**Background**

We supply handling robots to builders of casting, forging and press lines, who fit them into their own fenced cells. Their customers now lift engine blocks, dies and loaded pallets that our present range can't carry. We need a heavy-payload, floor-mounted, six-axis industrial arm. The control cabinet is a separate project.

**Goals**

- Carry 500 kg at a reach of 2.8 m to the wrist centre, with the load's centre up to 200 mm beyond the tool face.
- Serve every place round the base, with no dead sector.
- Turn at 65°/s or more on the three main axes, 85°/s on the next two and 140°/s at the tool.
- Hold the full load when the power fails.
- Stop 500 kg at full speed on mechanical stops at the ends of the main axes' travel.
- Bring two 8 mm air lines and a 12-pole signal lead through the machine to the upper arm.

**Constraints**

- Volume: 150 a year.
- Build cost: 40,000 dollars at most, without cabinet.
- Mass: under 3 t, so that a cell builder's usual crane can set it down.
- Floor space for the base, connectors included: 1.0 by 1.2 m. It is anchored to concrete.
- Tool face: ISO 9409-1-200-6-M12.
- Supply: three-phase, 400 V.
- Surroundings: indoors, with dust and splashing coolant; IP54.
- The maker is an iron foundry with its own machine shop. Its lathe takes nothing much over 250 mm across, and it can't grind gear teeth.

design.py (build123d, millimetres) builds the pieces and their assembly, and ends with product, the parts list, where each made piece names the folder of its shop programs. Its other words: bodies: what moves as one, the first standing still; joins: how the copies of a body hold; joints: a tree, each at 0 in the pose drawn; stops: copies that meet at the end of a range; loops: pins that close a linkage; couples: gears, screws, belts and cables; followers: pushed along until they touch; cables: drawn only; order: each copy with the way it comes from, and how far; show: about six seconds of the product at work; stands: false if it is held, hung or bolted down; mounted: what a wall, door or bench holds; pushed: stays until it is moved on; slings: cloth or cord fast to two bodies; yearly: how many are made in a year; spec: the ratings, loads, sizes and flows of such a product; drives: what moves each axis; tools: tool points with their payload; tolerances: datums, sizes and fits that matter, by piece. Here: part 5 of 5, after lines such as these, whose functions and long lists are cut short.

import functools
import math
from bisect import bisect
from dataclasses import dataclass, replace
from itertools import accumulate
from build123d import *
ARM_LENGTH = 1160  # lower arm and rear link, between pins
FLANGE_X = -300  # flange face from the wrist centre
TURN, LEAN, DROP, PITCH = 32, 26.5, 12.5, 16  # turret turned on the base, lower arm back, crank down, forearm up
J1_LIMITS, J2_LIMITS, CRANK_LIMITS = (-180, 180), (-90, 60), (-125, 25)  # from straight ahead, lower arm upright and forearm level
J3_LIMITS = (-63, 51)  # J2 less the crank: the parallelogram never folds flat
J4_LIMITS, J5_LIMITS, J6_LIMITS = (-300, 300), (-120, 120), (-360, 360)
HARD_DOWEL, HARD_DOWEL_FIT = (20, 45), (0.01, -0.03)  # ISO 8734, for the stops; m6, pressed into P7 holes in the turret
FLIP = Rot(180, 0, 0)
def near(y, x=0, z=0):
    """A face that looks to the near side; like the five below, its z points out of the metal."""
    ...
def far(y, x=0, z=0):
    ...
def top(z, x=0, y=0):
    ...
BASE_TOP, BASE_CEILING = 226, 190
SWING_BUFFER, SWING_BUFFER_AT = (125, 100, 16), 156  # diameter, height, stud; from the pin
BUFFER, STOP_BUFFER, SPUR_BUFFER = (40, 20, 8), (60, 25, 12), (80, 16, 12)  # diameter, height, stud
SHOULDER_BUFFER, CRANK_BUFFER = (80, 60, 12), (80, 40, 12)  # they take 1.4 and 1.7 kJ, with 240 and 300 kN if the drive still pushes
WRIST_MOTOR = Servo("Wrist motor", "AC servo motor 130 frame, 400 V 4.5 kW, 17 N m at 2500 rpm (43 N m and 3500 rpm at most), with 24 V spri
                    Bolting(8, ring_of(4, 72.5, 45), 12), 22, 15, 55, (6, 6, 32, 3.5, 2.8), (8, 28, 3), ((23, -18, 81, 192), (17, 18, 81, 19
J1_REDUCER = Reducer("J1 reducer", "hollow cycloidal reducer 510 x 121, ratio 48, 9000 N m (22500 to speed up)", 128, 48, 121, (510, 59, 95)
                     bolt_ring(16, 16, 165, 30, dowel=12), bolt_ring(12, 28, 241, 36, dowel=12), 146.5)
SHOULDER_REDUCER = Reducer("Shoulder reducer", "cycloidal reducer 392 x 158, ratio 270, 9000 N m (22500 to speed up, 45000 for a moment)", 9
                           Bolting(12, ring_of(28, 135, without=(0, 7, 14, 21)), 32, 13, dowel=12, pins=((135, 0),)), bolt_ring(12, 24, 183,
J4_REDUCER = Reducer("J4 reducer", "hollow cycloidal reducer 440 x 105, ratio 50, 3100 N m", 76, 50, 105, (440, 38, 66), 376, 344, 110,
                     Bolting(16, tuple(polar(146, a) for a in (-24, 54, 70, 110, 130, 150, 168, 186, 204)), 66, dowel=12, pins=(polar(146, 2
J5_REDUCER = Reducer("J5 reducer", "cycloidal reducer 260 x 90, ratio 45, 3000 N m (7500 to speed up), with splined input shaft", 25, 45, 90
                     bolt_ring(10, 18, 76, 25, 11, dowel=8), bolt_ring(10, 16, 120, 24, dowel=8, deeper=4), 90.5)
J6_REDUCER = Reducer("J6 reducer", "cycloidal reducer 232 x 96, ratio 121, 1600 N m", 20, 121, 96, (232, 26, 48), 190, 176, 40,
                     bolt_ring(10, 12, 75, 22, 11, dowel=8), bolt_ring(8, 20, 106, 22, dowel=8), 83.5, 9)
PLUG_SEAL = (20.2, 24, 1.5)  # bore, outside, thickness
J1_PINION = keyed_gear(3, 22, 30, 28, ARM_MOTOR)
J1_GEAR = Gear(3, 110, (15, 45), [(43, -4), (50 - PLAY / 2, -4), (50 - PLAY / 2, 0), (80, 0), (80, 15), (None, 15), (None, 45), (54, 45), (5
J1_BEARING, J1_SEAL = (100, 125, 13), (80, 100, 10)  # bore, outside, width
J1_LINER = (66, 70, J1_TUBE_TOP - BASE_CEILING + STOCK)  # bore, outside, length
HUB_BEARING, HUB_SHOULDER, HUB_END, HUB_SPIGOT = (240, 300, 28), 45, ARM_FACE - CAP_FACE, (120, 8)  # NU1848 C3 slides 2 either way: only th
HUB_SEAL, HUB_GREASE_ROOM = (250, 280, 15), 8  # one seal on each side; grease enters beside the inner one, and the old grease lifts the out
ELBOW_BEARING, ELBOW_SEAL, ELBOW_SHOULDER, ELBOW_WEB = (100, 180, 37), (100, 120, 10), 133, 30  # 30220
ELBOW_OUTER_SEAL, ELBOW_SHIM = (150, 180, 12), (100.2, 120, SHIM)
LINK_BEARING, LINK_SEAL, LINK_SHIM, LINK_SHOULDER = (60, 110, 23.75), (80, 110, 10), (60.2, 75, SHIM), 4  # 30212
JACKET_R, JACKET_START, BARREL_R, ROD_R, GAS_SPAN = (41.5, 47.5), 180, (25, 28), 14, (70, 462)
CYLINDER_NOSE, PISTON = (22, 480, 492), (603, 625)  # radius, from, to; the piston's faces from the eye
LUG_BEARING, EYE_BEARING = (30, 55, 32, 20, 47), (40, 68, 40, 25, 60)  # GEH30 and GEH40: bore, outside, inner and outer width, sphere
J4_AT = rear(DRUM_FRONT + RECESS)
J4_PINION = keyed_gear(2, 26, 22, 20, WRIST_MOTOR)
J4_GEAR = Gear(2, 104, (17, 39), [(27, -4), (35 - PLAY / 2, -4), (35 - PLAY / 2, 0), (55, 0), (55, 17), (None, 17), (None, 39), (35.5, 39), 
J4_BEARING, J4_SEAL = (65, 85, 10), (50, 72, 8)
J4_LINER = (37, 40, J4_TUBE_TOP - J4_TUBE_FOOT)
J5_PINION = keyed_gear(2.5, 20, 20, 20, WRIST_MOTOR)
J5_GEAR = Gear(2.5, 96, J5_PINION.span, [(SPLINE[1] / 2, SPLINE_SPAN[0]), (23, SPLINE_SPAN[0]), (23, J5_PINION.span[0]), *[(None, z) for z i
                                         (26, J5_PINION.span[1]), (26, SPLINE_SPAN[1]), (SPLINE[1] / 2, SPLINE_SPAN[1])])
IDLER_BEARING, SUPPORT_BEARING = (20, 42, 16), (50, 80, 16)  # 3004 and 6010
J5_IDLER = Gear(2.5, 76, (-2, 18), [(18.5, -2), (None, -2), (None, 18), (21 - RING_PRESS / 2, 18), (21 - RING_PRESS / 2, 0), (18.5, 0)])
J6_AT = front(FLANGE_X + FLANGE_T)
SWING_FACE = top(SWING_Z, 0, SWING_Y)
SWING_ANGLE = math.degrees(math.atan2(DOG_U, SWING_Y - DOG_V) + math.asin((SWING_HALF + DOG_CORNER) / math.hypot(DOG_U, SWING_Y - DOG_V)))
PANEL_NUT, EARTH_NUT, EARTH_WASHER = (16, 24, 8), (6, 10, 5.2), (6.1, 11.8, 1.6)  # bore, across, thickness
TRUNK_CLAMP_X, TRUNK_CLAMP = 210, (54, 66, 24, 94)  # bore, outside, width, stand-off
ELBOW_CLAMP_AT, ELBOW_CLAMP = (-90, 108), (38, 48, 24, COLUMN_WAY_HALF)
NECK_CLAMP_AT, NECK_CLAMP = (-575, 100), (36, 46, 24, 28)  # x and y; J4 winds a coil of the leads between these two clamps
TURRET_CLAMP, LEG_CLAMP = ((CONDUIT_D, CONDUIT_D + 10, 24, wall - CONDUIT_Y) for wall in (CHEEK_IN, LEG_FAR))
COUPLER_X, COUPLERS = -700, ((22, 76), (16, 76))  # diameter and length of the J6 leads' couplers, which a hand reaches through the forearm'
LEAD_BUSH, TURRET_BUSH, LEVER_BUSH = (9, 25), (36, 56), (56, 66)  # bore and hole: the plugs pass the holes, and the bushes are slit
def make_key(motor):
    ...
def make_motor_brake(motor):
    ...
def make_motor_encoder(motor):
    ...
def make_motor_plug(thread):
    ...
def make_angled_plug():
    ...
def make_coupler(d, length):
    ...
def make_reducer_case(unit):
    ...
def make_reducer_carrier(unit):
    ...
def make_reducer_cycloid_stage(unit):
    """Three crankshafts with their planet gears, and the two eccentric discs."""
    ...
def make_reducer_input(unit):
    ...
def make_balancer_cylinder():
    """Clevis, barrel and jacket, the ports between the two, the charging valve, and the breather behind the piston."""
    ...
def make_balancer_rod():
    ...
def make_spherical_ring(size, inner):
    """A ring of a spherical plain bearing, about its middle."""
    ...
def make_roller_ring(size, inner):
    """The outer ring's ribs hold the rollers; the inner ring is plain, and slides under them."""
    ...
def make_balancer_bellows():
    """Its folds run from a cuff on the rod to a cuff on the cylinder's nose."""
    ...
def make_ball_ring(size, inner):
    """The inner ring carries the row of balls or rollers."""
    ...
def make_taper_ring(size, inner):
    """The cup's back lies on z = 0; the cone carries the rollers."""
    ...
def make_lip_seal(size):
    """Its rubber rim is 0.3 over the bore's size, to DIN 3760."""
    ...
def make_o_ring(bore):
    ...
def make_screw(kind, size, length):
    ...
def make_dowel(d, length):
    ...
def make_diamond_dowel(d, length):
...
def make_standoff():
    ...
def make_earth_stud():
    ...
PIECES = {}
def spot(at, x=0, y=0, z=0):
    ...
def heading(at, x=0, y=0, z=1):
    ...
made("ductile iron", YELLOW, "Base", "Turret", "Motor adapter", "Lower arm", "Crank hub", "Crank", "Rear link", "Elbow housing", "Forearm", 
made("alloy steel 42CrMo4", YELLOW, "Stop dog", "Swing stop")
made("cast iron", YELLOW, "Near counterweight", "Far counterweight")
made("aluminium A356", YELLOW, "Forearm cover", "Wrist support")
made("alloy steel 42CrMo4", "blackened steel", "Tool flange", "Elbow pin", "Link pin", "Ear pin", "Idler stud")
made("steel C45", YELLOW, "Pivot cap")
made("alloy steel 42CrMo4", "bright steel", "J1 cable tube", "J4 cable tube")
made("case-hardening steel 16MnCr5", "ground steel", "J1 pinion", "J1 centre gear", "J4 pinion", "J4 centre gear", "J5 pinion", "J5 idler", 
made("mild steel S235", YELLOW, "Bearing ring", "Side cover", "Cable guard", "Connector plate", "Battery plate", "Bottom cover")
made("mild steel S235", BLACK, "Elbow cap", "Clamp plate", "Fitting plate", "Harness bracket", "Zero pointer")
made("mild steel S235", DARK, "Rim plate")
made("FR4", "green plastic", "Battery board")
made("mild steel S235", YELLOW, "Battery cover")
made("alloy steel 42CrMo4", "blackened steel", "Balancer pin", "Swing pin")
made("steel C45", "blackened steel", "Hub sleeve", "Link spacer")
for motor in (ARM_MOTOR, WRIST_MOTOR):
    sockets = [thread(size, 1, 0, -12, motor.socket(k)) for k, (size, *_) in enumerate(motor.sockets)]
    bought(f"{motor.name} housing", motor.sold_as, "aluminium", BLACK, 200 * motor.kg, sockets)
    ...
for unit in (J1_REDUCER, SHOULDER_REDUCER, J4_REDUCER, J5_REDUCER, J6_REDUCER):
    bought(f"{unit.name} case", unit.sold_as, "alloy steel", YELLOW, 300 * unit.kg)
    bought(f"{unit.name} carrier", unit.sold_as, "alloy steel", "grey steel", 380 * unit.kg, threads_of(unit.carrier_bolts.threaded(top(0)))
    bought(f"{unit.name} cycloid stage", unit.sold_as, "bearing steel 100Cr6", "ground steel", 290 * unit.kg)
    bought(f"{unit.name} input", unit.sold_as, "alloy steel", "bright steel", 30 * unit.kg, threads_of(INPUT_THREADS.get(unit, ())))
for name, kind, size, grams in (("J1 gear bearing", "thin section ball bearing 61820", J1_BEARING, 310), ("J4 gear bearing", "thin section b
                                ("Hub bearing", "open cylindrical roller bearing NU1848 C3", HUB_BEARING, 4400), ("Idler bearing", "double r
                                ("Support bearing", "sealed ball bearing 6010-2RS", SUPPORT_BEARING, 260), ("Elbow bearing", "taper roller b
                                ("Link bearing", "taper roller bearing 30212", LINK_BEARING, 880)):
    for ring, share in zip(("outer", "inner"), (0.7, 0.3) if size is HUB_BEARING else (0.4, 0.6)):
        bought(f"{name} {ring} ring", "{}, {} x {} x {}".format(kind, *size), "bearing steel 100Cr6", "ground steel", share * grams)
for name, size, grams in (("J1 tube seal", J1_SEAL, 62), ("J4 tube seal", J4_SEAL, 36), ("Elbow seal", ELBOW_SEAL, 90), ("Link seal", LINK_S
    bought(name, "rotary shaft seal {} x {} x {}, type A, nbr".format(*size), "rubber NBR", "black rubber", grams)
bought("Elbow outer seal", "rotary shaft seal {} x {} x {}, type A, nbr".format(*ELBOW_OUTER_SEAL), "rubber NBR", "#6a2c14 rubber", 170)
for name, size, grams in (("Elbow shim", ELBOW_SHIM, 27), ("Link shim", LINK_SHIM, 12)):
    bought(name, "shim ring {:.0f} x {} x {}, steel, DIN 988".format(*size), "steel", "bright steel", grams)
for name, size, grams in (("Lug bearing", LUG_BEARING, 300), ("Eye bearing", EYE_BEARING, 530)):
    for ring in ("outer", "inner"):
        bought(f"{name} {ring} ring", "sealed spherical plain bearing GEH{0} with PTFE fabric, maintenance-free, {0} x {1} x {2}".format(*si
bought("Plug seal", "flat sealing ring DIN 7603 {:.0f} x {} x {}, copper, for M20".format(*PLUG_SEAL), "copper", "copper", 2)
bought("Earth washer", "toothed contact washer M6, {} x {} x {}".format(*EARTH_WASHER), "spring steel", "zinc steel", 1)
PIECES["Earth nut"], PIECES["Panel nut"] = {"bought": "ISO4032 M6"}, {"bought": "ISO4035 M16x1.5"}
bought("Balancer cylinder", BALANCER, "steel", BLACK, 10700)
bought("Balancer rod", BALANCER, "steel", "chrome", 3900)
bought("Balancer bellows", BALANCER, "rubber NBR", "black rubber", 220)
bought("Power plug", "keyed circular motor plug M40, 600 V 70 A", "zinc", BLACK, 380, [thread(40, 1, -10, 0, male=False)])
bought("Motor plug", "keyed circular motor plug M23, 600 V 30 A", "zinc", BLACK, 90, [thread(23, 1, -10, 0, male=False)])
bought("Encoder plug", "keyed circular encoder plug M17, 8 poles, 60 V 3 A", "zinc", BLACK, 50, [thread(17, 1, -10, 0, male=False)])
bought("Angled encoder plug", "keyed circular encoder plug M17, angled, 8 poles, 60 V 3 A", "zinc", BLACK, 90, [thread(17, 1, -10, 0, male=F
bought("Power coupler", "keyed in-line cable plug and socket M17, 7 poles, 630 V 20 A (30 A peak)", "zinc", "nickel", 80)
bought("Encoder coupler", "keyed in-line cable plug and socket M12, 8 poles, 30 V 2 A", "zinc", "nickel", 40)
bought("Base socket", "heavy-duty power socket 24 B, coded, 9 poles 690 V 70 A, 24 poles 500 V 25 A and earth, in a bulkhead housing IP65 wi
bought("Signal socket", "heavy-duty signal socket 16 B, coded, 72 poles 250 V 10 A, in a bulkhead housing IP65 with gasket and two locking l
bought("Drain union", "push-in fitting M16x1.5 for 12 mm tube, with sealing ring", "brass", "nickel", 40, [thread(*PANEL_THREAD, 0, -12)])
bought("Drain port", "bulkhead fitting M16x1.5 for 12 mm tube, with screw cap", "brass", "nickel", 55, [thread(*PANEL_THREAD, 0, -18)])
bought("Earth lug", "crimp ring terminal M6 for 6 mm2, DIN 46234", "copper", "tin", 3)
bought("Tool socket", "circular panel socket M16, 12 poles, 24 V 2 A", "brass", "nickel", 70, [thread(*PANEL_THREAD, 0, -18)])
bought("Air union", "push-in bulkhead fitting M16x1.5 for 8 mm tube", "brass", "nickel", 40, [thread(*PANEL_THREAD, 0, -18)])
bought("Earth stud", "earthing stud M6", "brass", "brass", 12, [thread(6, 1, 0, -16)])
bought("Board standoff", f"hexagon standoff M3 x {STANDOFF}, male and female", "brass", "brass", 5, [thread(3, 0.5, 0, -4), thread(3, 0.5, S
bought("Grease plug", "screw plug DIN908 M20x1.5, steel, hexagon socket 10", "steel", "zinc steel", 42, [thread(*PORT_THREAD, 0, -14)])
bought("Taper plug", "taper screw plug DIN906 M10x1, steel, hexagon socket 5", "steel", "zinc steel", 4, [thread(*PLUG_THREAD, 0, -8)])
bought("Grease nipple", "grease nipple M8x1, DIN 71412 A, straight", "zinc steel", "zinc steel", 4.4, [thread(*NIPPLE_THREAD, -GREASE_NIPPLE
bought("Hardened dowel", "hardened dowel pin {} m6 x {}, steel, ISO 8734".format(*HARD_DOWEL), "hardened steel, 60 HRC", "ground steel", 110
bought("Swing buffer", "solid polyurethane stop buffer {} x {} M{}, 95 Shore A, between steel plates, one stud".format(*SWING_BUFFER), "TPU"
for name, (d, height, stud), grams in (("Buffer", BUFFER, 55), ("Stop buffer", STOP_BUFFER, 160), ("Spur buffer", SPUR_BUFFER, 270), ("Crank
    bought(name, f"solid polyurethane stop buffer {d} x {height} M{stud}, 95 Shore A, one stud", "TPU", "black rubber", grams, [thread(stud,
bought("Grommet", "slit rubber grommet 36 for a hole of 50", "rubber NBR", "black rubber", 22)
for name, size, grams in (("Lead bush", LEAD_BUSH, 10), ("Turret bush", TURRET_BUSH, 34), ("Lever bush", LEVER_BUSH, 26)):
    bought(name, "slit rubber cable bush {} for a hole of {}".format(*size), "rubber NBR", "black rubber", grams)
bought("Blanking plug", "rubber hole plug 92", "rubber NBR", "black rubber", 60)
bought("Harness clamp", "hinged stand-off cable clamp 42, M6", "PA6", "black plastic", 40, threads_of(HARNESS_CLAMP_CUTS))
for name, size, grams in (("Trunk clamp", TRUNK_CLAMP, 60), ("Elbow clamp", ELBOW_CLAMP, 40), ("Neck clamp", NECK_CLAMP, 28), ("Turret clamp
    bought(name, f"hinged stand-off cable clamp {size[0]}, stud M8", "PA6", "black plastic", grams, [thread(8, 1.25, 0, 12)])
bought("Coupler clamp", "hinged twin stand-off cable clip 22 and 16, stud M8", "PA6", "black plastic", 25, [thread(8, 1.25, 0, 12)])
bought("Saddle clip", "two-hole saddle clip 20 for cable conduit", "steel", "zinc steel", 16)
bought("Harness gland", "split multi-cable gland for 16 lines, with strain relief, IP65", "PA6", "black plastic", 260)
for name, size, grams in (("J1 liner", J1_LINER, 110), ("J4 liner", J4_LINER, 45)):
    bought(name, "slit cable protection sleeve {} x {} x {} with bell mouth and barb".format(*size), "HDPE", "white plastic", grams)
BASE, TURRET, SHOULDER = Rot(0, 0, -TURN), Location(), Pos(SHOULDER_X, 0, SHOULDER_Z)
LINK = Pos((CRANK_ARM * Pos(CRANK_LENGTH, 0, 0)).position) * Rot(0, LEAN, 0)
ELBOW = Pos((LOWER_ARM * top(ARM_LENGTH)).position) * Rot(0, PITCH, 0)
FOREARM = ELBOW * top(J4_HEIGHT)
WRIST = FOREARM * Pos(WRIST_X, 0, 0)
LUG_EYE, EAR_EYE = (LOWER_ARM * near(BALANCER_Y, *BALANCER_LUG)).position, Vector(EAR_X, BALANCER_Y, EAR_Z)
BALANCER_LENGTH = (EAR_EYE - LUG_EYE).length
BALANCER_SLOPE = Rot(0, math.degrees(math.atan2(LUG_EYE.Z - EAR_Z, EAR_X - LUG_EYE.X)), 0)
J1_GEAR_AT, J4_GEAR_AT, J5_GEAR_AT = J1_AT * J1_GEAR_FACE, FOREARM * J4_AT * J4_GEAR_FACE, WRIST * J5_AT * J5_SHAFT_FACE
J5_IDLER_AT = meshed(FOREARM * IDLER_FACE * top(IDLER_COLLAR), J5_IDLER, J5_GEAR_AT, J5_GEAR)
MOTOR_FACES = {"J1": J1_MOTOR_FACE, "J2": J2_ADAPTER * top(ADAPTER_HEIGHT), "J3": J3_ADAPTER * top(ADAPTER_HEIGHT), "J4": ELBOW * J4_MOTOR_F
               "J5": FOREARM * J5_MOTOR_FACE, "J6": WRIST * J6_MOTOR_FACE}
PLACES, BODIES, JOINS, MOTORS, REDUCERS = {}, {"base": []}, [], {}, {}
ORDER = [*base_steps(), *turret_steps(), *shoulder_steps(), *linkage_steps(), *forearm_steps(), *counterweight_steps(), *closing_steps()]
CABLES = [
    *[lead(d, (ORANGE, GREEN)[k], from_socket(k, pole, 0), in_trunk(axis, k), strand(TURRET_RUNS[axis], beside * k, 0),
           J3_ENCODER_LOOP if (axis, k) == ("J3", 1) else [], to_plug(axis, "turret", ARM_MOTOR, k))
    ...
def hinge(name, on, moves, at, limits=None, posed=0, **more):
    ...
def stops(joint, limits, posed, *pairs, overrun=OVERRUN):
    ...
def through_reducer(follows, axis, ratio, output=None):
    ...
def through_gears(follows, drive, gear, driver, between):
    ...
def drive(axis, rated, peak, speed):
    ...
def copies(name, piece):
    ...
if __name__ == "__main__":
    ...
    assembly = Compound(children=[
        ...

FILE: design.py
        *copies("Wrist motor brake", make_motor_brake(WRIST_MOTOR)),  # Wrist motor brake
        *copies("Wrist motor encoder", make_motor_encoder(WRIST_MOTOR)),  # Wrist motor encoder
        *copies("Wrist motor key", make_key(WRIST_MOTOR)),  # Wrist motor key
        *copies("Wrist motor washer", make_washer(WRIST_MOTOR)),  # Wrist motor washer
        *copies("J1 reducer case", make_reducer_case(J1_REDUCER)),  # J1 reducer case
        *copies("J1 reducer carrier", make_reducer_carrier(J1_REDUCER)),  # J1 reducer carrier
        *copies("J1 reducer cycloid stage", make_reducer_cycloid_stage(J1_REDUCER)),  # J1 reducer cycloid stage
        *copies("J1 reducer input", make_reducer_input(J1_REDUCER)),  # J1 reducer input
        *copies("Shoulder reducer case", make_reducer_case(SHOULDER_REDUCER)),  # Shoulder reducer case
        *copies("Shoulder reducer carrier", make_reducer_carrier(SHOULDER_REDUCER)),  # Shoulder reducer carrier
        *copies("Shoulder reducer cycloid stage", make_reducer_cycloid_stage(SHOULDER_REDUCER)),  # Shoulder reducer cycloid stage
        *copies("Shoulder reducer input", make_reducer_input(SHOULDER_REDUCER)),  # Shoulder reducer input
        *copies("J4 reducer case", make_reducer_case(J4_REDUCER)),  # J4 reducer case
        *copies("J4 reducer carrier", make_reducer_carrier(J4_REDUCER)),  # J4 reducer carrier
        *copies("J4 reducer cycloid stage", make_reducer_cycloid_stage(J4_REDUCER)),  # J4 reducer cycloid stage
        *copies("J4 reducer input", make_reducer_input(J4_REDUCER)),  # J4 reducer input
        *copies("J5 reducer case", make_reducer_case(J5_REDUCER)),  # J5 reducer case
        *copies("J5 reducer carrier", make_reducer_carrier(J5_REDUCER)),  # J5 reducer carrier
        *copies("J5 reducer cycloid stage", make_reducer_cycloid_stage(J5_REDUCER)),  # J5 reducer cycloid stage
        *copies("J5 reducer input", make_reducer_input(J5_REDUCER)),  # J5 reducer input
        *copies("J6 reducer case", make_reducer_case(J6_REDUCER)),  # J6 reducer case
        *copies("J6 reducer carrier", make_reducer_carrier(J6_REDUCER)),  # J6 reducer carrier
        *copies("J6 reducer cycloid stage", make_reducer_cycloid_stage(J6_REDUCER)),  # J6 reducer cycloid stage
        *copies("J6 reducer input", make_reducer_input(J6_REDUCER)),  # J6 reducer input
        *copies("J1 gear bearing outer ring", make_ball_ring(J1_BEARING, inner=False)),  # J1 gear bearing outer ring
        *copies("J1 gear bearing inner ring", make_ball_ring(J1_BEARING, inner=True)),  # J1 gear bearing inner ring
        *copies("J4 gear bearing outer ring", make_ball_ring(J4_BEARING, inner=False)),  # J4 gear bearing outer ring
        *copies("J4 gear bearing inner ring", make_ball_ring(J4_BEARING, inner=True)),  # J4 gear bearing inner ring
        *copies("Hub bearing outer ring", make_roller_ring(HUB_BEARING, inner=False)),  # Hub bearing outer ring
        *copies("Hub bearing inner ring", make_roller_ring(HUB_BEARING, inner=True)),  # Hub bearing inner ring
        *copies("Idler bearing outer ring", make_ball_ring(IDLER_BEARING, inner=False)),  # Idler bearing outer ring
        *copies("Idler bearing inner ring", make_ball_ring(IDLER_BEARING, inner=True)),  # Idler bearing inner ring
        *copies("Support bearing outer ring", make_ball_ring(SUPPORT_BEARING, inner=False)),  # Support bearing outer ring
        *copies("Support bearing inner ring", make_ball_ring(SUPPORT_BEARING, inner=True)),  # Support bearing inner ring
        *copies("Elbow bearing outer ring", make_taper_ring(ELBOW_BEARING, inner=False)),  # Elbow bearing outer ring
        *copies("Elbow bearing inner ring", make_taper_ring(ELBOW_BEARING, inner=True)),  # Elbow bearing inner ring
        *copies("Link bearing outer ring", make_taper_ring(LINK_BEARING, inner=False)),  # Link bearing outer ring
        *copies("Link bearing inner ring", make_taper_ring(LINK_BEARING, inner=True)),  # Link bearing inner ring
        *copies("J1 tube seal", make_lip_seal(J1_SEAL)),  # J1 tube seal
        *copies("J4 tube seal", make_lip_seal(J4_SEAL)),  # J4 tube seal
        *copies("Elbow seal", make_lip_seal(ELBOW_SEAL)),  # Elbow seal
        *copies("Elbow outer seal", make_lip_seal(ELBOW_OUTER_SEAL)),  # Elbow outer seal
        *copies("Link seal", make_lip_seal(LINK_SEAL)),  # Link seal
        *copies("Hub seal", make_lip_seal(HUB_SEAL)),  # Hub seal
        *copies("Elbow shim", make_flat_ring(*ELBOW_SHIM)),  # Elbow shim
        *copies("Link shim", make_flat_ring(*LINK_SHIM)),  # Link shim
        *copies("Lug bearing outer ring", make_spherical_ring(LUG_BEARING, inner=False)),  # Lug bearing outer ring
        *copies("Lug bearing inner ring", make_spherical_ring(LUG_BEARING, inner=True)),  # Lug bearing inner ring
        *copies("Eye bearing outer ring", make_spherical_ring(EYE_BEARING, inner=False)),  # Eye bearing outer ring
        *copies("Eye bearing inner ring", make_spherical_ring(EYE_BEARING, inner=True)),  # Eye bearing inner ring
        *copies("Plug seal", make_flat_ring(*PLUG_SEAL)),  # Plug seal
        *copies("Earth washer", make_flat_ring(*EARTH_WASHER)),  # Earth washer
        *copies("Balancer cylinder", make_balancer_cylinder()),  # Balancer cylinder
        *copies("Balancer rod", make_balancer_rod()),  # Balancer rod
        *copies("Balancer bellows", make_balancer_bellows()),  # Balancer bellows
        *copies("Power plug", make_motor_plug(40)),  # Power plug
        *copies("Motor plug", make_motor_plug(23)),  # Motor plug
        *copies("Encoder plug", make_motor_plug(17)),  # Encoder plug
        *copies("Angled encoder plug", make_angled_plug()),  # Angled encoder plug
        *copies("Power coupler", make_coupler(*COUPLERS[0])),  # Power coupler
        *copies("Encoder coupler", make_coupler(*COUPLERS[1])),  # Encoder coupler
        *copies("Base socket", make_base_socket(0)),  # Base socket
        *copies("Signal socket", make_base_socket(1)),  # Signal socket
        *copies("Drain union", make_drain_union()),  # Drain union
        *copies("Drain port", make_drain_port()),  # Drain port
        *copies("Earth lug", make_earth_lug()),  # Earth lug
        *copies("Tool socket", make_tool_socket()),  # Tool socket
        *copies("Air union", make_air_union()),  # Air union
        *copies("Earth stud", make_earth_stud()),  # Earth stud
        *copies("Board standoff", make_standoff()),  # Board standoff
        *copies("Grease plug", make_screw_plug()),  # Grease plug
        *copies("Taper plug", make_taper_plug()),  # Taper plug
        *copies("Grease nipple", make_grease_nipple_nipple()),  # Grease nipple
        *copies("Hardened dowel", make_dowel(HARD_DOWEL[0] + HARD_DOWEL_FIT[0], HARD_DOWEL[1])),  # Hardened dowel
        *copies("Buffer", make_buffer(*BUFFER)),  # Buffer
        *copies("Stop buffer", make_buffer(*STOP_BUFFER)),  # Stop buffer
        *copies("Spur buffer", make_buffer(*SPUR_BUFFER)),  # Spur buffer
        *copies("Crank buffer", make_buffer(*CRANK_BUFFER)),  # Crank buffer
        *copies("Shoulder buffer", make_buffer(*SHOULDER_BUFFER)),  # Shoulder buffer
        *copies("Swing buffer", make_buffer(*SWING_BUFFER)),  # Swing buffer
        *copies("Grommet", make_grommet()),  # Grommet
        *copies("Lead bush", make_bush(*LEAD_BUSH)),  # Lead bush
        *copies("Turret bush", make_bush(*TURRET_BUSH)),  # Turret bush
        *copies("Lever bush", make_bush(*LEVER_BUSH)),  # Lever bush
        *copies("Blanking plug", make_blanking_plug()),  # Blanking plug
        *copies("Harness clamp", make_harness_clamp()),  # Harness clamp
        *copies("Trunk clamp", make_stud_clamp(TRUNK_CLAMP)),  # Trunk clamp
        *copies("Elbow clamp", make_stud_clamp(ELBOW_CLAMP)),  # Elbow clamp
        *copies("Neck clamp", make_stud_clamp(NECK_CLAMP)),  # Neck clamp
        *copies("Turret clamp", make_stud_clamp(TURRET_CLAMP)),  # Turret clamp
        *copies("Leg clamp", make_stud_clamp(LEG_CLAMP)),  # Leg clamp
        *copies("Coupler clamp", make_coupler_clamp()),  # Coupler clamp
        *copies("Saddle clip", make_saddle_clip()),  # Saddle clip
        *copies("Harness gland", make_gland()),  # Harness gland
        *copies("J1 liner", make_liner(*J1_LINER)),  # J1 liner
        *copies("J4 liner", make_liner(*J4_LINER)),  # J4 liner
        *copies("Button screw M4x6", make_screw("ISO7380", 4, 6)),  # Button screw M4x6
        *copies("Button screw M6x12", make_screw("ISO7380", 6, 12)),  # Button screw M6x12
        *copies("Button screw M6x16", make_screw("ISO7380", 6, 16)),  # Button screw M6x16
        *copies("Button screw M10x20", make_screw("ISO7380", 10, 20)),  # Button screw M10x20
        *copies("Cap screw M3x6", make_screw("ISO4762", 3, 6)),  # Cap screw M3x6
        *copies("Cap screw M4x8", make_screw("ISO4762", 4, 8)),  # Cap screw M4x8
        *copies("Cap screw M4x10", make_screw("ISO4762", 4, 10)),  # Cap screw M4x10
        *copies("Cap screw M6x12", make_screw("ISO4762", 6, 12)),  # Cap screw M6x12
        *copies("Cap screw M6x16", make_screw("ISO4762", 6, 16)),  # Cap screw M6x16
        *copies("Cap screw M6x20", make_screw("ISO4762", 6, 20)),  # Cap screw M6x20
        *copies("Cap screw M6x40", make_screw("ISO4762", 6, 40)),  # Cap screw M6x40
        *copies("Cap screw M8x16", make_screw("ISO4762", 8, 16)),  # Cap screw M8x16
        *copies("Cap screw M8x20", make_screw("ISO4762", 8, 20)),  # Cap screw M8x20
        *copies("Cap screw M8x25", make_screw("ISO4762", 8, 25)),  # Cap screw M8x25
        *copies("Cap screw M8x50", make_screw("ISO4762", 8, 50)),  # Cap screw M8x50
        *copies("Cap screw M10x25", make_screw("ISO4762", 10, 25)),  # Cap screw M10x25
        *copies("Cap screw M10x30", make_screw("ISO4762", 10, 30)),  # Cap screw M10x30
        *copies("Cap screw M12x25", make_screw("ISO4762", 12, 25)),  # Cap screw M12x25
        *copies("Cap screw M12x35", make_screw("ISO4762", 12, 35)),  # Cap screw M12x35
        *copies("Cap screw M12x40", make_screw("ISO4762", 12, 40)),  # Cap screw M12x40
        *copies("Cap screw M12x50", make_screw("ISO4762", 12, 50)),  # Cap screw M12x50
        *copies("Cap screw M12x110", make_screw("ISO4762", 12, 110)),  # Cap screw M12x110
        *copies("Cap screw M16x55", make_screw("ISO4762", 16, 55)),  # Cap screw M16x55
        *copies("Cap screw M16x90", make_screw("ISO4762", 16, 90)),  # Cap screw M16x90
        *copies("Cap screw M16x110", make_screw("ISO4762", 16, 110)),  # Cap screw M16x110
        *copies("Cap screw M20x130", make_screw("ISO4762", 20, 130)),  # Cap screw M20x130
        *copies("Countersunk screw M8x30", make_screw("ISO10642", 8, 30)),  # Countersunk screw M8x30
        *copies("Countersunk screw M10x25", make_screw("ISO10642", 10, 25)),  # Countersunk screw M10x25
        *copies("Dowel 8x20", make_dowel(8, 20)),  # Dowel 8x20
        *copies("Diamond dowel 8x20", make_diamond_dowel(8, 20)),  # Diamond dowel 8x20
        *copies("Diamond dowel 12x28", make_diamond_dowel(12, 28)),  # Diamond dowel 12x28
        *copies("Earth nut", make_nut(*EARTH_NUT)),  # Earth nut
        *copies("O ring 22x3", make_o_ring(22)),  # O ring 22x3
        *copies("O ring 114x3", make_o_ring(114)),  # O ring 114x3
        *copies("O ring 164x3", make_o_ring(164)),  # O ring 164x3
        *copies("O ring 178x3", make_o_ring(178)),  # O ring 178x3
        *copies("O ring 184x3", make_o_ring(184)),  # O ring 184x3
        *copies("O ring 194x3", make_o_ring(194)),  # O ring 194x3
        *copies("O ring 220x3", make_o_ring(220)),  # O ring 220x3
        *copies("O ring 225x3", make_o_ring(225)),  # O ring 225x3
        *copies("O ring 290x3", make_o_ring(290)),  # O ring 290x3
        *copies("O ring 332x3", make_o_ring(332)),  # O ring 332x3
        *copies("O ring 340x3", make_o_ring(340)),  # O ring 340x3
        *copies("O ring 380x3", make_o_ring(380)),  # O ring 380x3
        *copies("O ring 460x3", make_o_ring(460)),  # O ring 460x3
        *copies("Painted button screw M6x12", make_screw("ISO7380", 6, 12)),  # Painted button screw M6x12
        *copies("Painted button screw M6x20", make_screw("ISO7380", 6, 20)),  # Painted button screw M6x20
        *copies("Painted cap screw M6x16", make_screw("ISO4762", 6, 16)),  # Painted cap screw M6x16
        *copies("Painted cap screw M8x30", make_screw("ISO4762", 8, 30)),  # Painted cap screw M8x30
        *copies("Painted cap screw M8x35", make_screw("ISO4762", 8, 35)),  # Painted cap screw M8x35
        *copies("Painted cap screw M10x40", make_screw("ISO4762", 10, 40)),  # Painted cap screw M10x40
        *copies("Painted cap screw M12x20", make_screw("ISO4762", 12, 20)),  # Painted cap screw M12x20
        *copies("Painted cap screw M12x40", make_screw("ISO4762", 12, 40)),  # Painted cap screw M12x40
        *copies("Painted cap screw M12x45", make_screw("ISO4762", 12, 45)),  # Painted cap screw M12x45
        *copies("Painted cap screw M12x55", make_screw("ISO4762", 12, 55)),  # Painted cap screw M12x55
        *copies("Painted cap screw M16x50", make_screw("ISO4762", 16, 50)),  # Painted cap screw M16x50
        *copies("Painted cap screw M20x55", make_screw("ISO4762", 20, 55)),  # Painted cap screw M20x55
        *copies("Painted countersunk screw M6x25", make_screw("ISO10642", 6, 25)),  # Painted countersunk screw M6x25
        *copies("Panel nut", make_nut(*PANEL_NUT)),  # Panel nut
    ])

product = {
    "name": "Six-axis handling robot with a parallel link, 500 kg at 2.8 m",
    "yearly": 150,

    "pieces": PIECES,
    "bodies": BODIES,
    "joins": JOINS,
    "joints": [
        # The ranges are the controller's; a buffer lies OVERRUN beyond each end of J1, J2, J3 and the crank.
        hinge("J1", "base", "turret", top(BASE_TOP), J1_LIMITS, TURN - 90),
        hinge("swing stop", "base", "swing stop", BASE * SWING_FACE, (-SWING_ANGLE, SWING_ANGLE)),
        # J3 is the elbow's angle. Its motor turns the crank at the shoulder, so it runs with J2 too, and the controller also keeps the crank within its own range.
        hinge("J2", "turret", "lower arm", SHOULDER * far(0), J2_LIMITS, LEAN, after={"J3": J2_LIMITS[0] - CRANK_LIMITS[0] - LEAN + PITCH}),
        hinge("J3", "lower arm", "elbow", ELBOW * near(0), J3_LIMITS, LEAN - PITCH, after={"J2": -70}),
        hinge("crank", "turret", "crank", SHOULDER * far(0), CRANK_LIMITS, PITCH),
        hinge("link", "crank", "link", LINK * far(0)),
        hinge("J4", "elbow", "forearm", FOREARM * J4_AT, J4_LIMITS),
        hinge("J5", "forearm", "wrist", WRIST * far(0), J5_LIMITS),
        hinge("J6", "wrist", "flange", WRIST * J6_AT * FLIP, J6_LIMITS),
        hinge("balancer", "lower arm", "balancer", Pos(LUG_EYE) * far(0)),
        {"name": "balancer rod", "type": "slide", "on": "balancer", "moves": "balancer rod", "at": list((LUG_EYE + EAR_EYE) / 2), "axis": heading(BALANCER_SLOPE, 1, 0, 0),
         "range": [GAS_SPAN[0] + PISTON[1] + 1 - BALANCER_LENGTH, GAS_SPAN[1] + PISTON[0] - 1 - BALANCER_LENGTH]},
        hinge("J1 centre gear", "turret", "J1 centre gear", J1_GEAR_AT),
        hinge("J4 centre gear", "elbow", "J4 centre gear", J4_GEAR_AT),
        hinge("J5 input gear", "forearm", "J5 input gear", J5_GEAR_AT),
        hinge("J5 idler", "forearm", "J5 idler", J5_IDLER_AT * FLIP),
        *[hinge(f"{axis} rotor", body, f"{axis} rotor", MOTOR_FACES[axis]) for axis, body in zip(MOTOR_FACES, ("turret", "turret", "turret", "elbow", "forearm", "wrist"))],
    ],
    "stops": [*stops("swing stop", (-SWING_ANGLE, SWING_ANGLE), 0, ("Swing stop-1", "Swing buffer-2"), ("Swing stop-1", "Swing buffer-1"), overrun=0),
              *stops("J2", J2_LIMITS, LEAN, ("Shoulder buffer-2", "Spur buffer-1"), ("Lower arm-1", "Shoulder buffer-1")),
              *stops("crank", CRANK_LIMITS, PITCH, ("Crank-1", "Crank buffer-2"), ("Crank-1", "Crank buffer-1")),
              *stops("J3", J3_LIMITS, LEAN - PITCH, ("Lower arm-1", "Buffer-1"), ("Crank-1", "Stop buffer-1"))],
    "followers": [{"joint": "swing stop", "between": ["Swing stop-1", "Stop dog-1"], "pushed": True}],
    # The bellows, of rubberised cloth, is clipped to rod and cylinder and folds with the stroke.
    "slings": [["Balancer bellows-1", "balancer rod", "balancer"]],
    "loops": [{"between": ["link", "elbow"], "at": spot(LINK, z=ARM_LENGTH), "axis": [0, 1, 0]}, {"between": ["balancer rod", "turret"], "at": list(EAR_EYE), "axis": [0, 1, 0]}],
    "couples": [
        through_reducer("J1 centre gear", "J1", -J1_REDUCER.ratio), through_gears("J1 rotor", "J1 centre gear", J1_PINION, J1_GEAR, ["J1 pinion-1", "J1 centre gear-1"]),
        through_reducer("J2 rotor", "J2", -SHOULDER_REDUCER.ratio),
        through_reducer("J3 rotor", "J3", SHOULDER_REDUCER.ratio, "crank"),
        through_reducer("J4 centre gear", "J4", -J4_REDUCER.ratio), through_gears("J4 rotor", "J4 centre gear", J4_PINION, J4_GEAR, ["J4 pinion-1", "J4 centre gear-1"]),
        through_reducer("J5 input gear", "J5", -J5_REDUCER.ratio), through_gears("J5 idler", "J5 input gear", J5_IDLER, J5_GEAR, ["J5 idler-1", "J5 input gear-1"]),
        through_gears("J5 rotor", "J5 idler", J5_PINION, J5_IDLER, ["J5 pinion-1", "J5 idler-1"]),
        through_reducer("J6 rotor", "J6", J6_REDUCER.ratio),
    ],
    # Rated and peak are the lesser of reducer and motor at 80 to 85% efficiency.
    # Of 22100 N m about the shoulder at full reach the crank takes 7800 to J3's drive, the balancer 7800 and J2's drive 6500.
    # J3 comes to its rating with the payload's centre 240 beyond the flange.
    "drives": [drive("J1", 9000, 22000, 75), drive("J2", 9000, 22500, 75), drive("J3", 9000, 22500, 75) | {"with": "J2"},
               drive("J4", 2900, 7200, 95), drive("J5", 3000, 7500, 95), drive("J6", 1600, 4000, 160)],
    "tools": [{"on": "Tool flange-1", "at": spot(WRIST, FLANGE_X), "payload_kg": 500}],
    "cables": CABLES,
    "order": ORDER,
    # Each pair of dowel holes is reamed through both pieces, which then stay a set. A mandrel holds the support's bearing seat on J5's axis meanwhile.
    "tolerances": {"together": [["Forearm", "Wrist support"], ["Turret", "Stop dog"], ["Turret", "Stop block"]]},
    "show": [{"move": {"J1": 40, "J2": -45, "J3": -15, "J5": -76}, "seconds": 1.2}, {"move": {"J2": -80, "J3": -18, "J5": -44, "J6": 90}, "seconds": 1},
             {"move": {"J2": -35, "J3": -19, "J5": -90}, "seconds": 1}, {"move": {"J1": -70, "J2": -55, "J3": -55, "J4": 90, "J5": 45, "J6": -120}, "seconds": 1.8},
             {"move": {"J1": 0, "J2": 0, "J3": 0, "J4": 0, "J5": 0, "J6": 0}, "seconds": 1.4}],
    # It is anchored with eight M24 and works behind an interlocked fence, which guards its pinch points.
    "stands": False,
    "mounted": ["Base-1"],
    "spec": {"grams": 2555000, "volts": 400, "ip": 54, "mates": [["Tool flange-1", "PCD 200"]]},
}
